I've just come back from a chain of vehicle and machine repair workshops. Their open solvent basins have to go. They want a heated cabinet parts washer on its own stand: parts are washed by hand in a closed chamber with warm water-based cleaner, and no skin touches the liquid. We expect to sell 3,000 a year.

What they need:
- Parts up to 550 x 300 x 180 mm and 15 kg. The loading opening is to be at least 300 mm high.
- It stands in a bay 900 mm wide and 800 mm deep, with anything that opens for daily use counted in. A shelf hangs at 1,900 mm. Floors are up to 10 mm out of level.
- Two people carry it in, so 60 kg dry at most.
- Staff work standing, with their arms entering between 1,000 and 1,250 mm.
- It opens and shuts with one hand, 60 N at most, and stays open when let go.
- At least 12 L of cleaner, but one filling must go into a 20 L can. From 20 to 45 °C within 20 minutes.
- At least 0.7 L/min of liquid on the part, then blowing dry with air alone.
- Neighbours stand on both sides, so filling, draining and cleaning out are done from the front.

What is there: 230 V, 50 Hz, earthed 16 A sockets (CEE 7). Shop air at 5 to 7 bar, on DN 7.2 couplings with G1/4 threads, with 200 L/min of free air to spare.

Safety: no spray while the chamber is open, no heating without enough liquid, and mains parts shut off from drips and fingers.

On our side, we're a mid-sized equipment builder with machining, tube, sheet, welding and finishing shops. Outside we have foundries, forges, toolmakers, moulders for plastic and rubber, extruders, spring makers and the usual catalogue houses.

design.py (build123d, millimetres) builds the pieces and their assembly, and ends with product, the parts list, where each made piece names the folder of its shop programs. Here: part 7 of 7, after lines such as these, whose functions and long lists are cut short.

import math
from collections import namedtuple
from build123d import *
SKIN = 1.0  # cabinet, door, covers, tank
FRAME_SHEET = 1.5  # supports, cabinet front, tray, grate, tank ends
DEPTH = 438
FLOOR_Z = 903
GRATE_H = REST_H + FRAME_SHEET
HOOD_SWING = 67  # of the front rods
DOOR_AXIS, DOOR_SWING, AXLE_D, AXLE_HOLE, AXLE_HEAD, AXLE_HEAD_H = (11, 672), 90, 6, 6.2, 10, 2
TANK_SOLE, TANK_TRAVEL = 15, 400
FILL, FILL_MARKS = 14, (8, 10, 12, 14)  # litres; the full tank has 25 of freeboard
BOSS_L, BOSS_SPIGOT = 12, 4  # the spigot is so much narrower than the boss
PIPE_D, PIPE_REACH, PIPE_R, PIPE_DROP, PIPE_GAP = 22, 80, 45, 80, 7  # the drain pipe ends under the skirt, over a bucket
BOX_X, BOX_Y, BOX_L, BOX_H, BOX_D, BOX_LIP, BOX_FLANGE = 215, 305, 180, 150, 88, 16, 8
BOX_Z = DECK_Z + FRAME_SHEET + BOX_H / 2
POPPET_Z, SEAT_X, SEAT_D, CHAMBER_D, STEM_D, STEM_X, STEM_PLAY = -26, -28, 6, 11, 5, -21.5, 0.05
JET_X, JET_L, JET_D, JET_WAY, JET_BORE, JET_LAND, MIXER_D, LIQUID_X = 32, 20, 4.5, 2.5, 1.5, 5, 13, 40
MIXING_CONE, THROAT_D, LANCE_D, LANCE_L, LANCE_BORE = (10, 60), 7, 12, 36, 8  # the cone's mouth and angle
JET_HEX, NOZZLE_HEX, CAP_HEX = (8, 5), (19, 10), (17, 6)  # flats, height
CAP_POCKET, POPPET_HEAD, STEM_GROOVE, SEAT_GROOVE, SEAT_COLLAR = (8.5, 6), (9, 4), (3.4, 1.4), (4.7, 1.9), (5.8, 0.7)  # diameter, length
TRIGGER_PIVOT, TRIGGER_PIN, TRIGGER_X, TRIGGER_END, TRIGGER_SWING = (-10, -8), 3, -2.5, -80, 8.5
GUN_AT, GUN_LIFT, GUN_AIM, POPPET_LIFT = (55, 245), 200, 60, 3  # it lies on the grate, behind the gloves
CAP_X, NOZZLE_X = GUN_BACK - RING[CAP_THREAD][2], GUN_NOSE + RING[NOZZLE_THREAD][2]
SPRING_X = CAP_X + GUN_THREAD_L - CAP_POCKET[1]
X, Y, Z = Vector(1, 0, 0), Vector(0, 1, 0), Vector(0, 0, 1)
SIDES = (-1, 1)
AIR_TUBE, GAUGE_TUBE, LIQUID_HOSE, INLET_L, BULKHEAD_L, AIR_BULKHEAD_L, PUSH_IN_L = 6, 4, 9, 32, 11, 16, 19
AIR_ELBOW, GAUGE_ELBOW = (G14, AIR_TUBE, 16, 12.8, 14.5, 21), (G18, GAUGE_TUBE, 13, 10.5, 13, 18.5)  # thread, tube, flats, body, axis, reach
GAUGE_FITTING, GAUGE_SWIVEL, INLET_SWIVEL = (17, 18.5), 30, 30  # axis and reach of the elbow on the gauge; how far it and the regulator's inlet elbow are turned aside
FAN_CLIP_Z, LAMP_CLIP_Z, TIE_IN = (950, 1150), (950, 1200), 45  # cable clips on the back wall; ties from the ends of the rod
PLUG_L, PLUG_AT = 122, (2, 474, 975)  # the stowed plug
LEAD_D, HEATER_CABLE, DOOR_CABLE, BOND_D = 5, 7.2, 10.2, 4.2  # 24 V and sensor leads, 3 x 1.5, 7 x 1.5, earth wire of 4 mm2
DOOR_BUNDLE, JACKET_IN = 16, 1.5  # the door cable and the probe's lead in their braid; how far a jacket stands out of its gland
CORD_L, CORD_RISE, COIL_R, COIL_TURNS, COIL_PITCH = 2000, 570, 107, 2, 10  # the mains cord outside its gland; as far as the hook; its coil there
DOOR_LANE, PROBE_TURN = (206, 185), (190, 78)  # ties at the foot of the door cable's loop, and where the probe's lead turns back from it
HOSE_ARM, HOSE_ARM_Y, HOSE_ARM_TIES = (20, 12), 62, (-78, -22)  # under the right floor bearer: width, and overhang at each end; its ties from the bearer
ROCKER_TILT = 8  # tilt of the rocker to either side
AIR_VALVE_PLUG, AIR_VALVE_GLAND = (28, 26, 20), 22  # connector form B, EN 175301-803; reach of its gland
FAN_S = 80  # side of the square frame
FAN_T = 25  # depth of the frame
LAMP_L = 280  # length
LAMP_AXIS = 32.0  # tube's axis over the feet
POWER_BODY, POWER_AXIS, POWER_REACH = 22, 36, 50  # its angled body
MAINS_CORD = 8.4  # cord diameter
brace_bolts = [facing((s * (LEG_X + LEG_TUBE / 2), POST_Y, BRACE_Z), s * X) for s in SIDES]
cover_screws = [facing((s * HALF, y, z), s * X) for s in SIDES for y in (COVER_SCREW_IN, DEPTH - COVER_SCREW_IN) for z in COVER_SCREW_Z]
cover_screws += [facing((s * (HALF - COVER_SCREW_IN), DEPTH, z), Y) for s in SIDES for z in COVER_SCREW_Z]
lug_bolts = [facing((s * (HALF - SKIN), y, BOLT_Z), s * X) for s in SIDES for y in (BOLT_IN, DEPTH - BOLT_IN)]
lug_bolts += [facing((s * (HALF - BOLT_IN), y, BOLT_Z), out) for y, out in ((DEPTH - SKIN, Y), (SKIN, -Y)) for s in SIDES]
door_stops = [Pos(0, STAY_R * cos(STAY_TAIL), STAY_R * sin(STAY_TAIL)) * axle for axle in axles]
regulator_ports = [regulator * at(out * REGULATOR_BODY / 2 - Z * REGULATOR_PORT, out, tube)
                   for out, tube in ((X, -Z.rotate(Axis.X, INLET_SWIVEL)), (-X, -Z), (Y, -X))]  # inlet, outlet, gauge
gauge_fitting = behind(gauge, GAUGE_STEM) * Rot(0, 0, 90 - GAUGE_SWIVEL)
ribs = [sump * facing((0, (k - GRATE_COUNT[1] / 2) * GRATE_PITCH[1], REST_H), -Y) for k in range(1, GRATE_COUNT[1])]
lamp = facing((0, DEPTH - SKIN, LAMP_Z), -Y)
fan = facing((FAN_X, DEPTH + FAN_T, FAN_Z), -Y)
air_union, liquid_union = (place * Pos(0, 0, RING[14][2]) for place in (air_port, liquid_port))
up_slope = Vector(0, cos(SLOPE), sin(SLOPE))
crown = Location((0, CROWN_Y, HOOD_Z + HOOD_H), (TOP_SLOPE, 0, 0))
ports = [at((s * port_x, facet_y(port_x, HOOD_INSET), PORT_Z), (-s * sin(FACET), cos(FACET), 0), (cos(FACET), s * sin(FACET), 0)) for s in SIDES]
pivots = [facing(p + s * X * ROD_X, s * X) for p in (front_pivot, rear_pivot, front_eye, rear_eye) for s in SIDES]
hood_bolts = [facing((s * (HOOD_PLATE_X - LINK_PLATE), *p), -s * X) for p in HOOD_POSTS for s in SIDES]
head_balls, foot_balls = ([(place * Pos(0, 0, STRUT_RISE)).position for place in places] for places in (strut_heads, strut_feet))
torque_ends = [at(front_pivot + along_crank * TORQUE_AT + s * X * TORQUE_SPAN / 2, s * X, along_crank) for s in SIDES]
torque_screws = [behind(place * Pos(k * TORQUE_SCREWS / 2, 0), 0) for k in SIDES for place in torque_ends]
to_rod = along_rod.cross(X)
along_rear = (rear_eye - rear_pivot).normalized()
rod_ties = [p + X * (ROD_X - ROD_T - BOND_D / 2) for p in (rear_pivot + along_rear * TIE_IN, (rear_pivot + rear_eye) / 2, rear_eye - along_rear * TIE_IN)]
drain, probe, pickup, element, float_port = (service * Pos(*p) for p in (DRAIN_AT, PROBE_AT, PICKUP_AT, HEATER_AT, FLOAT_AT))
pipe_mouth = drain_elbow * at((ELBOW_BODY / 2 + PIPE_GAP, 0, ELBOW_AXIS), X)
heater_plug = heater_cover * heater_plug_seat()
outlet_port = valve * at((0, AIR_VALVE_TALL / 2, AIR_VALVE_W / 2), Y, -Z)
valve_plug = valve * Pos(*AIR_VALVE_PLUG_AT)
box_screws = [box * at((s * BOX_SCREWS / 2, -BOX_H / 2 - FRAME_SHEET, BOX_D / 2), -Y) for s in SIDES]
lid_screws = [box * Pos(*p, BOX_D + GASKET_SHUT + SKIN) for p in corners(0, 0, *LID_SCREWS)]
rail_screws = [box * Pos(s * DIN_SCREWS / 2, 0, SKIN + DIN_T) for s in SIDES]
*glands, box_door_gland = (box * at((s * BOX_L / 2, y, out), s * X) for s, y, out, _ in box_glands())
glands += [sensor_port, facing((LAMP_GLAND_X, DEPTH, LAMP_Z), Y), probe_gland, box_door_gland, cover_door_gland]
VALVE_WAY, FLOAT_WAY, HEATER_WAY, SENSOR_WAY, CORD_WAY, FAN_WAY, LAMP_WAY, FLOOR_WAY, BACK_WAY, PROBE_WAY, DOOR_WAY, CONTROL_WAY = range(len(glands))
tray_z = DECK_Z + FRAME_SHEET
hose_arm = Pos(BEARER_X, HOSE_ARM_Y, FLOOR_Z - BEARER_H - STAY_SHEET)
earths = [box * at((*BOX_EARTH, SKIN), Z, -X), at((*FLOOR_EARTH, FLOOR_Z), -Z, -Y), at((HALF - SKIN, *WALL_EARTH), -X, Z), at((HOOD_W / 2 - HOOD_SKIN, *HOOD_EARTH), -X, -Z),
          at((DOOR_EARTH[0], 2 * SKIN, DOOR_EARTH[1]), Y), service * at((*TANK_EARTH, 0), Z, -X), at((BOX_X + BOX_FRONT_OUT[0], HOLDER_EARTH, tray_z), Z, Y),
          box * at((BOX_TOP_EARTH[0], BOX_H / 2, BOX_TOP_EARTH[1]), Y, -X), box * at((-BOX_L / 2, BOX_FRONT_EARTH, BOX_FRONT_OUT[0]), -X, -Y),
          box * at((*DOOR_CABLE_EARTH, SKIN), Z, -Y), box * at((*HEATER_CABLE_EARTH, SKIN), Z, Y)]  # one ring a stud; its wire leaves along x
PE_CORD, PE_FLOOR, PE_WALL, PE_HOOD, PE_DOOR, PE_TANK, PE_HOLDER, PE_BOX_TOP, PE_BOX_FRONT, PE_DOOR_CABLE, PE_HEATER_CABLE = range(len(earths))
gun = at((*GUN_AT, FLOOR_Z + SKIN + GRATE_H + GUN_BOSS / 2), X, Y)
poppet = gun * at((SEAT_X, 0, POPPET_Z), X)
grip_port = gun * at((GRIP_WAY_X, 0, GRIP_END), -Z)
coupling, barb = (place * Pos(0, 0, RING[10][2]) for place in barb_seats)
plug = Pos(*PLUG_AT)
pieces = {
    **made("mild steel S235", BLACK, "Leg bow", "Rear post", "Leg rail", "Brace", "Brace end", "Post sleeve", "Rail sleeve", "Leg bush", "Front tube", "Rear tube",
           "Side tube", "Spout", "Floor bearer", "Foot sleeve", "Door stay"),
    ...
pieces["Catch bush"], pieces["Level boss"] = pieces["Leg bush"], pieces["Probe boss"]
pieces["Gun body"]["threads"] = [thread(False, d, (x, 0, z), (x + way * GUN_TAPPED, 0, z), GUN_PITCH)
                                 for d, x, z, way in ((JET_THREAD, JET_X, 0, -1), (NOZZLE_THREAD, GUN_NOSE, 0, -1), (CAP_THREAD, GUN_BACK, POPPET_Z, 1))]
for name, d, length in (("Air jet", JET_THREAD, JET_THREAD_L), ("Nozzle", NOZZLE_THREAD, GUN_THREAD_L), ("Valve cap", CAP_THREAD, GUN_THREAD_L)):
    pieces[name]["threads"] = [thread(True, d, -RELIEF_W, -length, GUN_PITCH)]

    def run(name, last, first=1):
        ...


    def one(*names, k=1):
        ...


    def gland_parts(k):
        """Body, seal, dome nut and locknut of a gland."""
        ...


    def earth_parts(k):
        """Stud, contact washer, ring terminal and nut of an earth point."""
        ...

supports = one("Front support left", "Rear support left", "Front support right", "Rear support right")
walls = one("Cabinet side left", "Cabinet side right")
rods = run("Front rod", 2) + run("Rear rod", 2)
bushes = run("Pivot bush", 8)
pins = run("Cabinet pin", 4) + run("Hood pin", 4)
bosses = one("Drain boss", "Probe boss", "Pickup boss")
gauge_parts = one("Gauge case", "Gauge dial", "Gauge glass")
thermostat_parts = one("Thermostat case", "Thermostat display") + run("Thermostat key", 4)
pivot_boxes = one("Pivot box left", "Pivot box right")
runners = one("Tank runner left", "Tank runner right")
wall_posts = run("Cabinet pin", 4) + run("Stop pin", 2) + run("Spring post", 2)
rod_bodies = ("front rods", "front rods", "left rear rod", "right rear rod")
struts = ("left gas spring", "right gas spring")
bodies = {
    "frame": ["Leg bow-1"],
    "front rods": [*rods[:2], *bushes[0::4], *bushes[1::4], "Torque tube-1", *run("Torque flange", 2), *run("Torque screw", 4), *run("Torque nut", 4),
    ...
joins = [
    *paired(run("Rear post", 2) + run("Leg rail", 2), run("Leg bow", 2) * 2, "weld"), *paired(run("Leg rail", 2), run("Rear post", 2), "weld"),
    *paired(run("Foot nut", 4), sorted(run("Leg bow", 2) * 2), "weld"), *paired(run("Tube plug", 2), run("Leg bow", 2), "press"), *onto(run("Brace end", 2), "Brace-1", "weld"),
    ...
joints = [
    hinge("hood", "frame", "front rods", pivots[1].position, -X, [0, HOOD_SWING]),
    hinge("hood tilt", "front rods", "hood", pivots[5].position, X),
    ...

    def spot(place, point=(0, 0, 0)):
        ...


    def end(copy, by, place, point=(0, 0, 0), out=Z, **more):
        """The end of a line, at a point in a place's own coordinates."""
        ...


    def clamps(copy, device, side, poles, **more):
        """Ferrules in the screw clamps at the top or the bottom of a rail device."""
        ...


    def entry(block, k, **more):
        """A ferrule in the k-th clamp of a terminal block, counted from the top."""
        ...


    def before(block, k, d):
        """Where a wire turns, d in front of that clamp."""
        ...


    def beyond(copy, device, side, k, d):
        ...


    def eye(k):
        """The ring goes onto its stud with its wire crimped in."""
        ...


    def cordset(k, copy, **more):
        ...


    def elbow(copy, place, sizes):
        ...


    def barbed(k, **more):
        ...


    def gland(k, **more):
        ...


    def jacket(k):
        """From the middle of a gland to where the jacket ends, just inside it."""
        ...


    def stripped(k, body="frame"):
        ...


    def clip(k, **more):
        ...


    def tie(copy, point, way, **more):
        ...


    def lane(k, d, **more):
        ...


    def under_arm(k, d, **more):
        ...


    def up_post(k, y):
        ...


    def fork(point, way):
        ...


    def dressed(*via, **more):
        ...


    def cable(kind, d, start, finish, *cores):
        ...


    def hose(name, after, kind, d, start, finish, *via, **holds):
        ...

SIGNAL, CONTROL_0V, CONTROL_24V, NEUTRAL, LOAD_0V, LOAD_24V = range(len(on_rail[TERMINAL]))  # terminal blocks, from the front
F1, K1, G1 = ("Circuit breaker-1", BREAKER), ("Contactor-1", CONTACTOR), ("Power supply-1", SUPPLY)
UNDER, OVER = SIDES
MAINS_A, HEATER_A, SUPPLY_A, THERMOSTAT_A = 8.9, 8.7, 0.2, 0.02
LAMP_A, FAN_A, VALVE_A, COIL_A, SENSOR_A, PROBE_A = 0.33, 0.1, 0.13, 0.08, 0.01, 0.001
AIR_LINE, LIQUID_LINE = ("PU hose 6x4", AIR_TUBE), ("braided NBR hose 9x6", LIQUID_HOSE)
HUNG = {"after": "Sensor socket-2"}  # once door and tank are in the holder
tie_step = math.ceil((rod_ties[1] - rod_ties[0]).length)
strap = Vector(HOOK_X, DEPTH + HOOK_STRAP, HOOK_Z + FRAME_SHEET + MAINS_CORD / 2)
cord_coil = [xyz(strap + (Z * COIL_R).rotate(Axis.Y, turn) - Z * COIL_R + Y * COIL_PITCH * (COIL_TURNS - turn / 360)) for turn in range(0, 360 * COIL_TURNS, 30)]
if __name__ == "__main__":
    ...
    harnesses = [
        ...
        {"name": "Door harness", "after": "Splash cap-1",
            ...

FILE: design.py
         "holds": {"box gland": gland(DOOR_WAY, **HUNG), "tray": tie("Service tray-1", (*DOOR_LANE, tray_z + DOOR_BUNDLE / 2), Y, **HUNG),
                   "door gland": gland(CONTROL_WAY, after="Control nut-1"), "probe gland": gland(PROBE_WAY, after="Control nut-1"),
                   "turn": tie("Service tray-1", (*PROBE_TURN, tray_z + LEAD_D / 2), X, **HUNG), "lane": lane(1, LEAD_D, **HUNG), "arm": under_arm(0, LEAD_D, **HUNG),
                   "fork 1": fork((278, 258, 724), Y), "fork 2": fork((276, 293, 722), Y), "fork 3": fork((184, 162, 790), Y.rotate(Axis.X, -20))},
         "runs": [["box", jacket(DOOR_WAY), "box gland", 160, (274, 160, 733), (242, 140, 727), (211, 158, 719), "tray"],
                  {"via": ["tray", 545, (205, 350, 717), (203, 395, 735), (199, 408, 770), (195, 392, 808), (193, 345, 820), (190, 240, 785), "fork 3"], "cover": "braid"},
                  ["fork 3", 58, "door gland", jacket(CONTROL_WAY), "door"], ["fork 3", 67, "probe gland", jacket(PROBE_WAY), "pair"],
                  ["tray", 145, (220, 120, 726), "turn", 110, (162, 112, 722), "lane", 425, (172, 345, 712), (142, 412, 782), (112, 345, 852), "arm",
                   213, (120, 245, 843), (142, 185, 803), (138, 168, 774), "probe"],
                  dressed("box", 0, "fork 1"), dressed("fork 1", 0, "fork 2"),
                  dressed("box", 0, (278, 236, 735), (233, 240, 716), (233, 290, 716), (219, 290, 728), (219, 235, 720), "box earth"),
                  dressed("fork 1", 0, (274, 277, 722), beyond(*K1, UNDER, 1.5, 21), "K1"), dressed("fork 2", 0, (272, 310, 720), beyond(*G1, UNDER, 2.5, 20), "G1"),
                  dressed("fork 2", 0, (274, 328, 722), beyond(*F1, UNDER, 0, 20), "F1"), dressed("fork 2", 0, (279, 346, 724), before(NEUTRAL, 3, 20), "X4"),
                  dressed("door", 0, "power in"), dressed("door", 0, (192, 66, 768), "power out"), dressed("power out", 0, (196, 60, 764), (148, 60, 764), "heat in"),
                  dressed("door", 0, (180, 68, 790), (148, 60, 776), "heat out"), dressed("heat out", 0, (146, 52, 778), (172, 68, 812), (177, 78, 837), "thermostat"),
                  dressed("door", 0, (190, 66, 797), (197, 78, 837), "relay"),
                  dressed("door", 0, (190, 66, 797), (206, 50, 806), (186, 30, 812), (206, 20, 796), (196, 5, 800), "door earth"),
                  dressed("pair", 0, (161, 74, 806), (152, 74, 837), "input")],
         "cables": [cable("7x1.5 flex cable, PUR 300/500 V", DOOR_CABLE, "box", "door",
                          ("L FUSED", "1", "1", "black", MAINS_A), ("N", "2", "2", "black", MAINS_A), ("L ON", "3", "3", "black", SUPPLY_A), ("N ON", "4", "4", "black", SUPPLY_A),
                          ("L CALL", "5", "5", "black", HEATER_A), ("N HEAT", "6", "6", "black", HEATER_A), ("PE", "7", "7", "green-yellow")),
                    cable("2x0.34 screened cable, PUR 300 V", LEAD_D, "probe", "pair", ("PT100 A", "1", "1", "brown", PROBE_A), ("PT100 B", "3", "2", "blue", PROBE_A))],
         "wires": [["L FUSED", "F1.2", "box.1", "1.5 mm2 flex black", MAINS_A], ["L FUSED", "door.1", "power in.L", "1.5 mm2 flex black", MAINS_A],
                   ["N", "X4.1", "box.2", "1.5 mm2 flex black", MAINS_A], ["N", "door.2", "power in.N", "1.5 mm2 flex black", MAINS_A],
                   ["L ON", "G1.L", "box.3", "1.5 mm2 flex black", SUPPLY_A], ["L ON", "door.3", "power out.L", "1.5 mm2 flex black", SUPPLY_A],
                   ["N ON", "G1.N", "box.4", "1.5 mm2 flex black", SUPPLY_A], ["N ON", "door.4", "power out.N", "1.5 mm2 flex black", SUPPLY_A],
                   ["L CALL", "K1.2", "box.5", "1.5 mm2 flex black", HEATER_A], ["L CALL", "door.5", "relay.NO", "1.5 mm2 flex black", HEATER_A],
                   ["N HEAT", "K1.4", "box.6", "1.5 mm2 flex black", HEATER_A], ["N HEAT", "door.6", "heat out.N", "1.5 mm2 flex black", HEATER_A],
                   ["PE", "box earth.1", "box.7", "1.5 mm2 flex green-yellow"], ["PE", "door.7", "door earth.1", "1.5 mm2 flex green-yellow"],
                   ["L ON", "power out.L", "heat in.L", "1.5 mm2 flex brown", HEATER_A], ["N ON", "power out.N", "heat in.N", "1.5 mm2 flex blue", HEATER_A],
                   ["L HEAT", "heat out.L", "thermostat.COM", "1.5 mm2 flex brown", HEATER_A], ["L HEAT", "heat out.L", "thermostat.L", "1.5 mm2 flex brown", THERMOSTAT_A],
                   ["N HEAT", "heat out.N", "thermostat.N", "1.5 mm2 flex blue", THERMOSTAT_A],
                   ["PT100 A", "pair.1", "input.S1", "0.34 mm2 brown", PROBE_A], ["PT100 B", "pair.2", "input.S2", "0.34 mm2 blue", PROBE_A]]},
        {"name": "Float lead", "after": "Sensor socket-3",
         "ends": {"float": cordset(2, "Float switch-1", keyed="blue marker rings on plug and switch"), "box": stripped(FLOAT_WAY),
                  "X3": entry(CONTROL_24V, 2), "K1": clamps(*K1, OVER, {"A1": 0})},
         "holds": {"arm": under_arm(1, LEAD_D), "tray": lane(2, LEAD_D), "post": up_post(0, -LEAD_D / 2), "gland": gland(FLOAT_WAY)},
         "runs": [["float", 195, (124, 372, 785), (127, 305, 800), (127, 280, 826), "arm", 425, (128, 350, 852), (136, 400, 832), (156, 418, 782), (175, 400, 732), (182, 350, 712), "tray",
                   125, (188, 130, 712), (215, 110, 716), "post", 128, (236, 125, 792), "gland", jacket(FLOAT_WAY), "box"],
                  dressed("box", 0, (238, 234, 797), (274, 238, 783), before(CONTROL_24V, 2, 21), "X3"), dressed("box", 0, (238, 234, 803), (248, 246, 838), beyond(*K1, OVER, 0, 12), "K1")],
         "cables": [cable("2x0.34 cable, PUR 300 V", LEAD_D, "float", "box", ("+24V", "1", "1", "brown", COIL_A), ("LEVEL", "4", "2", "black", COIL_A))],
         "wires": [["+24V", "box.1", "X3.1", "0.34 mm2 brown", COIL_A], ["LEVEL", "box.2", "K1.A1", "0.34 mm2 black", COIL_A]]},
        {"name": "Heater cable", "after": "Heater socket-1",
         "ends": {"heater": end("Heater plug-1", "M23 3", heater_plug, (POWER_REACH, 0, POWER_AXIS), X, drawn="Heater socket-1", amps=16, mm2=2.5),
                  "box": stripped(HEATER_WAY), "K1": clamps(*K1, OVER, {"1": 1, "3": 2}), "earth": eye(PE_HEATER_CABLE)},
         "holds": {"tray": lane(0, HEATER_CABLE), "post": up_post(0, FRAME_SHEET + HEATER_CABLE / 2), "gland": gland(HEATER_WAY)},
         "runs": [["heater", 435, (73, 375, 819), (116, 426, 768), (161, 372, 714), "tray", 150, (170, 120, 713), (205, 98, 715), "post",
                   156, (236, 125, 815), "gland", jacket(HEATER_WAY), "box"],
                  dressed("box", 0, (236, 238, 833), (240, 258, 849), beyond(*K1, OVER, 1.5, 23), "K1"),
                  dressed("box", 0, (234, 240, 831), (226, 262, 830), (221, 260, 850), (219, 235, 850), "earth")],
         "cables": [cable("3x1.5 flex cable, PUR 300/500 V", HEATER_CABLE, "heater", "box",
                          ("HEATER L", "1", "1", "brown", HEATER_A), ("HEATER N", "2", "2", "blue", HEATER_A), ("PE", "3", "3", "green-yellow"))],
         "wires": [["HEATER L", "box.1", "K1.1", "1.5 mm2 flex brown", HEATER_A], ["HEATER N", "box.2", "K1.3", "1.5 mm2 flex blue", HEATER_A],
                   ["PE", "box.3", "earth.1", "1.5 mm2 flex green-yellow"]]},
        {"name": "Valve lead", "after": "Box screw-1",
         "ends": {"valve": end("Valve plug-1", "lead", valve_plug, (0, AIR_VALVE_PLUG[1] / 2, -AIR_VALVE_GLAND), -Z), "box": stripped(VALVE_WAY),
                  "X1": entry(SIGNAL, 2), "X2": entry(CONTROL_0V, 2)},
         "holds": {"gland": gland(VALVE_WAY)},
         "runs": [["valve", 95, (275, 174, 761), (250, 168, 765), "gland", jacket(VALVE_WAY), "box"],
                  dressed("box", 0, (236, 236, 768), (266, 238, 768), before(SIGNAL, 2, 13), "X1"), dressed("box", 0, (236, 233, 767), (270, 235, 768), before(CONTROL_0V, 2, 17), "X2")],
         "cables": [cable("2x0.5 cable, PUR 300 V", LEAD_D, "valve", "box", ("HOOD SHUT", "1", "1", "brown", VALVE_A), ("0V", "2", "2", "blue", VALVE_A))],
         "wires": [["HOOD SHUT", "box.1", "X1.1", "0.5 mm2 brown", VALVE_A], ["0V", "box.2", "X2.1", "0.5 mm2 blue", VALVE_A]]},
        {"name": "Sensor lead", "after": "Lug bolt-8",
         "ends": {"sensor": cordset(0, "Hood sensor-1"), "box": stripped(SENSOR_WAY), "X1": entry(SIGNAL, 1), "X2": entry(CONTROL_0V, 1), "X3": entry(CONTROL_24V, 1)},
         "holds": {"clip": clip(4), "floor": gland(FLOOR_WAY), "gland": gland(SENSOR_WAY)},
         "runs": [["sensor", 130, (335, 278, 1008), (370, 245, 992), "clip", 115, (372, 165, 978), "floor",
                   175, (358, 152, 862), (325, 165, 840), (292, 171, 832), "gland", jacket(SENSOR_WAY), "box"],
                  dressed("box", 0, (278, 234, 830), (272, 241, 798), before(SIGNAL, 1, 15), "X1"), dressed("box", 0, (279, 236, 830), (278, 243, 798), before(CONTROL_0V, 1, 21), "X2"),
                  dressed("box", 0, (280, 238, 830), (284, 245, 798), before(CONTROL_24V, 1, 27), "X3")],
         "cables": [cable("3x0.34 cable, PUR 300 V", LEAD_D, "sensor", "box",
                          ("+24V", "1", "1", "brown", 0.14), ("0V", "3", "2", "blue", SENSOR_A), ("HOOD SHUT", "4", "3", "black", VALVE_A))],
         "wires": [["+24V", "box.1", "X3.1", "0.34 mm2 brown", 0.14], ["0V", "box.2", "X2.1", "0.34 mm2 blue", SENSOR_A], ["HOOD SHUT", "box.3", "X1.1", "0.34 mm2 black", VALVE_A]]},
        {"name": "Cabinet earth", "after": "Box screw-1",
         "ends": {"box": eye(PE_BOX_TOP), "floor": eye(PE_FLOOR)}, "runs": [["box", 135, (295, 308, 866), (335, 308, 869), (357, 325, 885), "floor"]],
         "wires": [["PE", "box.1", "floor.1", "4 mm2 flex green-yellow"]]},
        {"name": "Fan lead", "after": "Cover screw-12",
         "ends": {"fan": end("Fan frame-1", "lead", fan, (0, -FAN_S / 2, FAN_T / 2 - SKIN), -Y), "box": stripped(FAN_WAY), "X5": entry(LOAD_0V, 2), "X6": entry(LOAD_24V, 2)},
         "holds": {"upper": clip(1), "lower": clip(0), "gland": gland(FAN_WAY)},
         "runs": [["fan", 85, "upper", FAN_CLIP_Z[1] - FAN_CLIP_Z[0], "lower", 205, (265, 452, 860), (256, 464, 815), (245, 445, 800), "gland", jacket(FAN_WAY), "box"],
                  dressed("box", 0, (246, 376, 798), (272, 374, 776), before(LOAD_0V, 2, 19), "X5"), dressed("box", 0, (246, 374, 798), (267, 371, 776), before(LOAD_24V, 2, 14), "X6")],
         "cables": [cable("2x0.5 cable, PUR 300 V", LEAD_D, "fan", "box", ("+24V", "1", "1", "brown", FAN_A), ("0V", "2", "2", "blue", FAN_A))],
         "wires": [["+24V", "box.1", "X6.1", "0.5 mm2 brown", FAN_A], ["0V", "box.2", "X5.1", "0.5 mm2 blue", FAN_A]]},
        {"name": "Lamp lead", "after": "Cover screw-12",
         "ends": {"lamp": end("Lamp ends-1", "lead", lamp, (LAMP_L / 2, 0, LAMP_AXIS), X), "box": stripped(LAMP_WAY), "X5": entry(LOAD_0V, 1), "X6": entry(LOAD_24V, 1)},
         "holds": {"wall": gland(BACK_WAY), "upper": clip(3), "lower": clip(2), "gland": gland(LAMP_WAY)},
         "runs": [["lamp", 72, "wall", 145, (185, 480, 1290), (185, 460, 1245), "upper", LAMP_CLIP_Z[1] - LAMP_CLIP_Z[0], "lower",
                   190, (200, 452, 885), (232, 464, 842), (245, 445, 832), "gland", jacket(LAMP_WAY), "box"],
                  dressed("box", 0, (246, 376, 830), (272, 374, 806), before(LOAD_0V, 1, 19), "X5"), dressed("box", 0, (246, 374, 830), (267, 371, 806), before(LOAD_24V, 1, 14), "X6")],
         "cables": [cable("2x0.5 cable, PUR 300 V", LEAD_D, "lamp", "box", ("+24V", "1", "1", "brown", LAMP_A), ("0V", "2", "2", "blue", LAMP_A))],
         "wires": [["+24V", "box.1", "X6.1", "0.5 mm2 brown", LAMP_A], ["0V", "box.2", "X5.1", "0.5 mm2 blue", LAMP_A]]},
        # Two metres of it are outside the machine; stowed, it hangs in two turns on its hook, where a hook-and-loop strap holds it.
        {"name": "Mains cord", "after": "Mains plug-1",
         "ends": {"plug": end("Mains plug-1", "mould", plug, (0, 0, PLUG_L)), "box": stripped(CORD_WAY), "F1": clamps(*F1, OVER, {"1": 0}), "X4": entry(NEUTRAL, 2),
                  "earth": eye(PE_CORD)},
         "holds": {"strap": tie("Cord hook-1", strap, X), "gland": gland(CORD_WAY)},
         "runs": [["plug", CORD_L - CORD_RISE, (4, 474, 1142), *cord_coil, "strap",
                   CORD_RISE, (135, 456, 1110), (205, 475, 880), (235, 480, 790), (245, 450, 768), "gland", jacket(CORD_WAY), "box"],
                  dressed("box", 0, (245, 374, 768), (230, 374, 800), (232, 370, 843), beyond(*F1, OVER, 0, 17), "F1"),
                  dressed("box", 0, (245, 374, 767), (283, 371, 762), before(NEUTRAL, 2, 30), "X4"),
                  dressed("box", 0, (245, 374, 767), (280, 382, 722), (256, 348, 720), (219, 346, 731), "earth")],
         "cables": [cable("3x1.5 flex cable, H05VV-F", MAINS_CORD, "plug", "box", ("L", "1", "1", "brown", MAINS_A), ("N", "2", "2", "blue", MAINS_A), ("PE", "3", "3", "green-yellow"))],
         "wires": [["L", "box.1", "F1.1", "1.5 mm2 flex brown", MAINS_A], ["N", "box.2", "X4.1", "1.5 mm2 flex blue", MAINS_A], ["PE", "box.3", "earth.1", "1.5 mm2 flex green-yellow"]]},
        {"name": "Hood earth", "after": "Torque nut-4",
         "ends": {"wall": eye(PE_WALL), "hood": eye(PE_HOOD)},
         "holds": {name: tie("Rear rod-2", point, along_rear) for name, point in zip(("pivot", "middle", "eye"), rod_ties)},
         "runs": [["wall", 212, (368, 420, 1250), (330, 392, 1284), (313, 345, 1277), "pivot", tie_step, "middle", tie_step, "eye", 135, (318, 82, 1175), (340, 66, 1198), "hood"]],
         "wires": [["PE", "wall.1", "hood.1", "4 mm2 flex green-yellow"]]},

        hose("Gauge tube", "Regulator nut-1", "PU hose 4x2.5", GAUGE_TUBE, elbow("Gauge elbow-1", regulator_ports[2], GAUGE_ELBOW),
             elbow("Gauge fitting-1", gauge_fitting, GAUGE_FITTING), 47),
        hose("Air to regulator", "Stop nut-2", *AIR_LINE, end("Valve fitting-1", "fitting", outlet_port, (0, 0, PUSH_IN_L)), elbow("Air elbow-1", regulator_ports[0], AIR_ELBOW),
             245, (321, 125, 810), (300, 100, 842), (279, 74, 810), (278, 72, 755)),
        hose("Air to bulkhead", "Lug bolt-8", *AIR_LINE, elbow("Air elbow-2", regulator_ports[1], AIR_ELBOW), end("Air bulkhead-1", "fitting", air_union, (0, 0, -PUSH_IN_L), -Z),
             330, (254, 140, 792), (255, 185, 805), (256, 197, 835), (257, 182, 867), (257, 130, 877), "loop", 100, (264, 39, 873), (285, 30, 873), (306, 39, 873), "turn",
             205, (330, 150, 868), (358, 212, 857), **{name: tie("Hose arm-1", spot(hose_arm, (x, 0, -AIR_TUBE / 2)), Y) for name, x in zip(("loop", "turn"), HOSE_ARM_TIES)}),
        hose("Liquid to bulkhead", "Hose end-1", *LIQUID_LINE, barbed(0), barbed(1, after="Hose end-2"),
             230, (146, 155, 849), "arm", 425, (144, 350, 849), (168, 412, 782), (192, 350, 714), "tray", 155, (205, 137, 713), (235, 128, 713), (275, 136, 718), "post",
             240, (310, 145, 795), (355, 170, 815), (364, 250, 836), arm=under_arm(2, LIQUID_HOSE), tray=lane(3, LIQUID_HOSE), post=up_post(1, -LIQUID_HOSE / 2)),
        hose("Air to gun", "Hose end-3", *AIR_LINE, end("Air bulkhead-1", "fitting", air_union, (0, 0, PUSH_IN_L)), end("Grip fitting-1", "fitting", grip_port, (0, 0, PUSH_IN_L)),
             865, (340, 238, 965), (290, 290, 965), (240, 385, 945), (150, 398, 934), (-76, 398, 934), (-166, 308, 940)),
        hose("Liquid to gun", "Hose end-3", *LIQUID_LINE, barbed(2), barbed(3), 720, (335, 292, 968), (270, 330, 940), (150, 385, 935), (-55, 385, 935), (-115, 337, 940)),
    ]

    # ------------------------------------------------------------ order of assembly
    def put(copies, way=None, travel=30, **more):
        step = {"put": [copies] if isinstance(copies, str) else list(copies), **more}
        return {**step, "from": list(way), "travel": travel} if way is not None else step

    def along(copies, places, travel=30):
        """Each copy comes along the z axis of its place; from behind, if the travel is negative."""
        return [put(copy, Plane(place).z_dir * math.copysign(1, travel), abs(travel)) for copy, place in zip(copies, places)]

    def group(name, *steps):
        return {"group": name, "steps": list(steps)}

    def carry(copies, *moves):
        return put(copies, path=[list(move) for move in moves])

    def linkage(k):
        """One side's gas spring, rods and plate, fitted in the open cabinet; the rods go on raised, where the gas spring is nearly at its full length."""
        inward, n = -SIDES[k] * X, k + 1
        steps = [carry([*one("Gas spring tube", "Gas spring rod", "Ball stud", k=n), f"Ball stud-{n + 2}"], inward * 70, Z * 100, Y * -550)]
        for j in (k, k + 2):
            steps += [group(f"rod {j + 1}", put(rods[j]), put(bushes[j::4], -inward)), carry(f"@rod {j + 1}", inward * 40, Y * -500)]
        return [*steps, put(f"Crank nut-{n}", inward), group(f"hood plate {n}", put(f"Hood plate-{n}"), put(pins[k + 4::2], inward)), put(f"@hood plate {n}", -inward, 60),
                *[put(run(name, 8)[k::2], inward) for name in ("Pivot washer", "Pivot clip")]]

    def fit_gland(k, *way_out):
        axis, (*parts, locknut) = Plane(glands[k]).z_dir, gland_parts(k)
        return [put(parts, axis), carry(locknut, axis * -15, *way_out)]

    def earth_studs(*which):
        return along([earth_parts(k)[0] for k in which], [earths[k] for k in which], 15)

    def earth_washers(*which):
        return along([earth_parts(k)[1] for k in which], [earths[k] for k in which], 15)

    def earth_rings(*which):
        return [step for k in which for step in along(earth_parts(k)[2:], [earths[k]] * 2, 15)]

    def leg(k):
        pair = (2 * k, 2 * k - 1)
        return group(f"leg {k}", put(f"Leg bow-{k}"), put(run("Foot nut", *pair), Z), put(f"Rear post-{k}", Z), put(f"Post sleeve-{k}", X, 50),
                     put(f"Leg rail-{k}", Z), put(run("Rail sleeve", *pair), Z), put(run("Foot sleeve", *pair), -Z, 50), put(f"Tube plug-{k}", Y),
                     *[step for j in pair for step in (group(f"foot {j}", put(f"Foot-{j}"), put(f"Lock nut-{j}", Z, 70)), put(f"@foot {j}", -Z, 70))])

    box_earths = (PE_CORD, PE_BOX_TOP, PE_BOX_FRONT, PE_DOOR_CABLE, PE_HEATER_CABLE)
    order = [
        leg(1), put("@leg 1"),
        group("brace", put("Brace-1"), *along(run("Brace end", 2), brace_bolts)), put("@brace", X),
        leg(2), put("@leg 2", X), *along(run("Brace washer", 2), brace_bolts), *along(run("Brace bolt", 2), brace_bolts, 70),
        group("holder", put("Front tube-1"), put(run("Side tube", 2), Y), put("Rear tube-1", Y), put([*run("Leg bush", 4), "Catch bush-1"], Z),
              put(supports[:2], -X, 100), put(supports[2:], X, 100),
              put([*runners, "Service tray-1", "Rivet nut-1"], Z), *along(run("Cover nut", 12), cover_screws, -5), put(run("Valve nut", 2), -X), put(run("Bracket nut", 2), X),
              put(run("Tie post", 2), Z), *earth_studs(PE_HOLDER), *earth_washers(PE_HOLDER)),
        put("@holder", Z, 60), put(run("Leg washer", 4), -Z), put(run("Leg bolt", 4), -Z, 70),
        group("air valve", put(one("Air valve body", "Air valve ends", "Air valve coil", "Valve plug")), put("Valve fitting-1", Z), put(one("Air inlet", "Silencer"), -Z),
              put("Coupling nipple-1", -Z)),
        put("@air valve", Z, 260), put(run("Valve screw", 2), X, 40),
        group("box", put("Electrics box-1"), *earth_studs(*box_earths), *earth_washers(*box_earths), *along(run("Box nut", 4), box_screws + rail_screws, -10),
              *[carry(f"Box nut-{k}", X * -10, Z * (BOX_Z - place.position.Z), X * 40) for k, place in enumerate(lid_screws, 5)],
              *[step for k in (*range(FLOOR_WAY), DOOR_WAY) for step in fit_gland(k, Vector(0, BOX_Y - glands[k].position.Y, BOX_Z - glands[k].position.Z), X * 90)],
              put("Mounting rail-1", X, 100),
              put(run("Box screw", 4, 3), X, 100), *[put(copy, X, 100) for copy in ("Contactor-1", *run("Terminal", 6), "Power supply-1",
                                                                                    one("Circuit breaker", "Breaker toggle"), *run("End stop", 4))]),

        put("@box", Z, 200), put(run("Box screw", 2), -Z), *earth_rings(PE_HOLDER, PE_BOX_FRONT, PE_BOX_TOP),
        group("drain pipe", put("Drain pipe-1"), put("Pipe bracket-1", X), put("Drain bush-1", -Y)), put("@drain pipe", Z, 120), put(run("Bracket screw", 2), -X),
        group("tank", put("Tank service end-1"), put([*bosses, *run("Cut-out stud", 2), *run("Cover stud", 2), "Earth stud-6"], X), put("Dip tube-1", -X),
              put("Tank shell-1", -X, 60), put("Tank end-1", -X), put(one("Tank tab", "Tank pull", "Level boss", "Level scale"), -Y),
              put("Tank grip-1", -X), put(["Tank grip-2", "Line arm-1"], X), put("Tank wedge-1", -Z),
              group("strainer", put("Strainer-1"), put("Strainer clip-1", Z)), carry("@strainer", Z * -10, X * -30, Z * 150),
              group("heater", put("Heater-1"), put(run("Heater seal", 2), X, 40)), carry("@heater", X * -40, Z * 140), put(run("Heater nut", 2), X, 40),
              put("Thermal cut-out-1", X), put(run("Cut-out nut", 2) + run("Backing nut", 2), X), *earth_washers(PE_TANK),
              put("Heater gasket-1", X, 60), *earth_rings(PE_TANK),
              group("heater cover", put("Heater cover-1"), *along(["Heater plug-1"], [heater_plug]), carry("Plug nut-1", Plane(heater_plug).z_dir * -15, X * -40)),
              put("@heater cover", X, 60), put(run("Stud washer", 2), X), put(run("Stud nut", 2), X),
              group("float switch", put(one("Float switch", "Float")), put("Float seal-1", X)), carry("@float switch", X * -40, Y * -30, Z * 130), put("Float nut-1", X),
              put(one("Drain valve", "Drain handle"), X), put("Drain elbow-1", X), put(one("Probe ring", "Barb ring"), X), put("Temperature probe-1", X, 110),
              put(one("Pickup nipple", "Pickup coupling"), X),
              put("Level elbow-1", -Y, 50), put("Level gauge-1", Z, 120), put("Tank lid-1", Z)),
        put("@tank", -Y, TANK_TRAVEL), carry("Thumb screw-1", Z * 30, Y * -60), put(one("Catch body", "Catch pin"), -Z, 40),
        group("door", put("Door-1"), put(run("Door stay", 2) + run("Control stud", 2), Y), *earth_studs(PE_DOOR), *earth_washers(PE_DOOR),
              put(one("Latch housing", "Latch knob"), -Y), *[put(copy, Y) for copy in one("Latch nut", "Latch cam", "Cam washer", "Cam screw")],
              put([*gauge_parts, "Gauge pointer-1"], -Y, 50), put(run("Gauge screw", 3), -Y), put(run("Gauge nut", 3), Y), put("Gauge fitting-1", Y),
              put(thermostat_parts, -Y, 70), put("Thermostat clip-1", Y, 70), *[put(one("Switch housing", "Rocker", k=k), -Y, 40) for k in (1, 2)], put(run("Splash cap", 2), -Y),
              *earth_rings(PE_DOOR), group("control cover", put("Control cover-1"), *fit_gland(CONTROL_WAY, Y * -80), *fit_gland(PROBE_WAY, Y * -80)),
              put("@control cover", Y, 70), put(run("Control washer", 2), Y), put(run("Control nut", 2), Y),
              group("regulator", put(one("Regulator body", "Regulator knob")), *along([*run("Air elbow", 2), "Gauge elbow-1"], regulator_ports)),
              put("@regulator", Y, 70), put("Regulator nut-1", -Y, 40)),
        carry("@door", Z * 35, Y * -11, Z * 225), put(run("Axle washer", 2), -Z),
        *[carry(f"Door axle-{k}", X * -15 * s, Y * 20, Z * -40) for k, s in enumerate(SIDES, 1)], put(run("Axle clip", 2), Z, 15),
        *along(run("Stop screw", 2), door_stops, 12), *along(run("Stop nut", 2), door_stops, -12),
        # The loops to tank and door are laid and tied from above, before the cabinet covers them.
        put(run("Sensor socket", 3, 2), X), carry("Heater socket-1", Plane(heater_plug).z_dir * 12, X * 60, Y * -30, Z * 80), *earth_rings(PE_DOOR_CABLE, PE_HEATER_CABLE),
        put("Hose end-1", X), put("Hose clip-1", X),
        group("cabinet", put("Cabinet floor-1"), put(one("Sump", "Latch keeper"), -Z), put("Spout-1", -Z), put(run("Cabinet lug", 4), -Z),
              *along(run("Lug nut", 8), lug_bolts, -10), put(run("Floor bearer", 2), -Z), put("Hose arm-1", -Z),
              put(run("Rest stud", 4), Z), *[step for k, s in enumerate(SIDES) for step in (put(walls[k], s * X), put(wall_posts[k::2], -s * X), put(pivot_boxes[k], -s * X, 70))],
              put(["Sensor bracket-1", "Earth stud-3", "Clip stud-5"], -X), put("Cabinet front-1", -Y),
              group("back wall", put("Cabinet back-1"), put(["Cord hook-1", *run("Lamp nut", 4), *run("Clip stud", 4)], Y), put(run("Fan nut", 4) + run("Baffle stud", 2), -Y, 100)),
              put("@back wall", Y, 70),
              *[put(run(name, 4), Y) for name in ("Cable clip", "Clip washer", "Clip nut")],
              *[put(copy, -X) for copy in one("Cable clip", "Clip washer", "Clip nut", k=5)], *earth_studs(PE_FLOOR), *earth_washers(PE_FLOOR, PE_WALL),
              *[carry(copies, Y * -35, Z * -20, Y * -200) for copies in (run("Lamp hoop", 2), run("Lamp screw", 4), one("Lamp tube", "Lamp ends"))],
              group("fan", put(one("Fan frame", "Fan rotor")), put(run("Fan spacer", 2), -X), put(run("Fan spacer", 4, 3), X)), put("@fan", Y),
              group("fan cover", put("Fan cover-1"), put("Fan grommet-1", -Z)), put("@fan cover", Y), put(run("Fan screw", 4), Y, 40),
              *[put(copies, -Y, 250) for copies in ("Mist pad-1", "Vent baffle-1", run("Baffle nut", 2))],
              *[carry(copies, Z * 40, X * -80, Z * 450) for copies in (run("Bulkhead ring", 2), one("Air bulkhead", "Liquid bulkhead"), gland_parts(FLOOR_WAY)[:3])],
              put([*run("Bulkhead nut", 2), gland_parts(FLOOR_WAY)[3]], -Z, 40), *fit_gland(BACK_WAY),
              group("sensor", put("Hood sensor-1"), put("Sensor nut-2", to_rod)), carry("@sensor", to_rod * -15, X * -40, Z * 400), carry("Sensor nut-1", to_rod * 9, X * -40, Z * 400),
              carry("Sensor socket-1", to_rod * -15, X * -40, Z * 450), put("Buffer-1", X), put("Buffer-2", -X), carry(run("Grate rest", 4), Z * 110, Y * -550)),
        put("@cabinet", Z, 60), *along(run("Lug washer", 8), lug_bolts), *along(run("Lug bolt", 8), lug_bolts),
        *[carry(copy, Z * -15, Y * -40, X * 60) for copy in earth_parts(PE_FLOOR)[2:]], put("Hose end-2", -Z), put("Hose clip-2", -Z),
        # Cord, fan lead and lamp lead are threaded through the rear cover; their glands are reached from below, and the box from the right.
        put("Rear cover-1", Y), put(run("Grommet", 3), Y), *along(run("Cover screw", 12, 9), cover_screws[8:]), put(one("Mains plug", "Mains contacts"), Y),
        *[carry(copy, X * 110, Y * -40, X * 70) for copy in earth_parts(PE_CORD)[2:]],
        *[carry(copy, X * 20, Z * 5, X * 18, Y * -52, X * 60) for copy in ("Box gasket-1", run("Lid spacer", 4), "Box lid-1")], put(run("Lid screw", 4), X),
        put("Screen-1", Z, 500), group("grate", put("Grate-1"), put(run("Grate rib", len(ribs)), -Z)), carry("@grate", Z * 22, Y * -30, Z * 40, Y * 15, Z * 37, Y * -550),
        group("gun", put("Gun body-1"), put("Cross plug-1", X), put("Barrel plug-1", -Y), put("Air jet-1", Y, 40), put("Nozzle ring-1", Y), put("Nozzle-1", Y),
              group("poppet", put("Poppet-1"), put(one("Seat O-ring", "Stem O-ring"), Y)), put("@poppet", -Y, 50), put("Poppet spring-1", -Y), put("Cap ring-1", -Y), put("Valve cap-1", -Y),
              put("Trigger-1", -X, 110), put("Trigger pin-1", Z),
              *[put(copies, -X) for copies in ("Grip fitting-1", one("Fluid valve", "Fluid handle"), "Barb ring-2", "Hose barb-1", "Hose end-4", "Hose clip-4")]),
        carry("@gun", Z * GUN_LIFT, Y * -400), *[carry(copy, Z * 40, X * -80, Z * 450) for copy in one("Hose end", "Hose clip", k=3)],
        *linkage(0), *linkage(1),
        group("torque tube", put("Torque tube-1"), *along(run("Torque flange", 2), torque_ends)), carry("@torque tube", Y * -50, X.cross(up_slope) * 60, Y * -130, Z * 300),
        *along(run("Torque screw", 4), torque_screws), *[carry(run("Torque nut", 4)[k::2], s * X * 12, Y * -140, Z * 300) for k, s in enumerate(SIDES)],
        # The hood is glazed and leak tested on the bench. It drops into the plates' slots with its bolts slack; they are tightened through the gloves once it lies on its seal.
        group("hood", put("Hood wall-1"), *along(run("Port ring", 2), ports, -40), *along(run("Hood post", 4), hood_bolts),
              put("Hood top-1", Z), *earth_studs(PE_HOOD), *earth_washers(PE_HOOD), *along(one("Window rubber", "Window"), [crown] * 2), put("Hood seal-1", -Z),
              *along(one("Glove left", "Glove right"), ports), put(run("Glove band", 2), in_place="opened"),
              *along(run("Hood washer", 4), hood_bolts), *along(run("Hood bolt", 4), hood_bolts)),
        *[carry(copy, X * -80, Y * -130, Z * 300) for copy in earth_parts(PE_WALL)[2:]], put("@hood", X.cross(up_slope), 300), *earth_rings(PE_HOOD),
        put("Side cover-1", -X), put("Side cover-2", X), *along(run("Cover screw", 8), cover_screws),
    ]

    muzzle = list(gun.position + Y * (NOZZLE_X + NOZZLE_HEX[1] + LANCE_L - 2))
    product = {
        "name": "Heated cabinet parts washer on a stand",
        "yearly": 3000,
        "pieces": pieces,
        "bodies": bodies,
        "joins": joins,
        "joints": joints,
        "stops": [
            {"joint": "hood", "at": 0, "between": ["Hood seal-1", "Cabinet front-1"]},
            {"joint": "hood", "at": HOOD_SWING, "between": ["Front rod-2", "Buffer-2"]},
            {"joint": "door", "at": 0, "between": ["Door-1", "Latch keeper-1"]},
            {"joint": "door", "at": DOOR_SWING, "between": ["Stop screw-2", "Front support right-1"]},
            {"joint": "tank", "at": 0, "between": ["Tank end-1", "Tank runner left-1"]},
            {"joint": "float", "at": 0, "between": ["Float-1", "Float switch-1"]},
            {"joint": "gun.slide", "at": 0, "between": ["Gun body-1", "Grate-1"]},
            {"joint": "trigger", "at": TRIGGER_SWING, "between": ["Trigger-1", "Gun body-1"]},
        ],
        "loops": [{"between": [rod_bodies[k], "hood"], "at": list(pivots[k + 4].position), "axis": list(X)} for k in (2, 3)]
        + [{"between": [f"{strut} rod", "frame"], "at": list(ball), "type": "ball"} for strut, ball in zip(struts, foot_balls)],
        "followers": [{"joint": "poppet", "between": ["Poppet-1", "Trigger-1"], "toward": -1}],
        "springs": [{"copy": "Poppet spring-1", "from": ["gun", list(poppet.position - Y * (SEAT_X - SPRING_X))], "to": ["poppet", list(poppet.position - Y * POPPET_HEAD[1])]},
                    *[{"copy": copy, "from": ["frame", list(low)], "to": ["front rods", list(high)]} for copy, low, high in zip(run("Gas spring rod", 2), foot_balls, head_balls)]],
        "harnesses": harnesses,
        "drives": [{"joint": "fan", "by": ["Fan frame-1", "Fan rotor-1"], "rated": 0.004, "peak": 0.008, "speed": 18000, "brake": False}],
        "tools": [{"on": "Grate-1", "at": [0, DEPTH / 2, FLOOR_Z + SKIN + GRATE_H], "payload_kg": 20}],
        "carries": [{"on": ["Grate-1"], "newtons": 200}],
        "fills": [{"in": "Tank shell-1", "of": "water", "litres": FILL}],
        "order": order,
        "show": [
            {"move": {"hood": HOOD_SWING, "latch": 90}, "seconds": 1.2},
            {"move": {"door": DOOR_SWING}, "seconds": 0.7},
            {"move": {"hood": 0, "door": 0}, "seconds": 1.2},
            {"move": {"latch": 0, "power": 2 * ROCKER_TILT, "heat": 2 * ROCKER_TILT, "pressure": 1080, "gauge": 165}, "seconds": 0.6},
            {"light": True, "seconds": 0.3},
            {"move": {"gun.slide": GUN_LIFT, "gun.turn": GUN_AIM, "fan": 720}, "seconds": 0.8},
            {"move": {"trigger": TRIGGER_SWING, "fan": 2160}, "seconds": 1.2, "steady": True},
            {"move": {"fluid valve": 90, "fan": 2880}, "seconds": 0.6, "steady": True},
        ],
        "spec": {
            "grams": 46000 + 1000 * FILL,
            "size": [791, 625, None],
            "volts": 230, "watts": 2030, "hot": {"Heater-1": 90},  # the sheath, under liquid
            "loads": [{"in": "Gun body-1", "bar": 8.2}],
            "work": [{"drive": "trigger", "by": "finger", "out": "poppet", "travel": 2.7, "newtons": 30}],
            "flows": [
                {"of": "air", "bar": 8.2, "in": list(grip_port.position), "out": muzzle, "open": {"trigger": TRIGGER_SWING}, "shut": {"trigger": 0}, "bore": JET_BORE},
                {"of": "water", "bar": 0.2, "in": list(barb.position), "out": muzzle, "open": {"fluid valve": 0}, "shut": {"fluid valve": 90}, "bore": 1.5},
                {"of": "water", "bar": 0.01, "in": list(drain.position + X * BOSS_L / 2), "out": list(pipe_mouth.position + Vector(0, PIPE_REACH, 3 - PIPE_DROP)),
                 "open": {"drain": 90}, "shut": {"drain": 0}, "bore": 8},
            ],
            "mates": [["Air inlet-1", "G1/4 port"]],
        },
    }
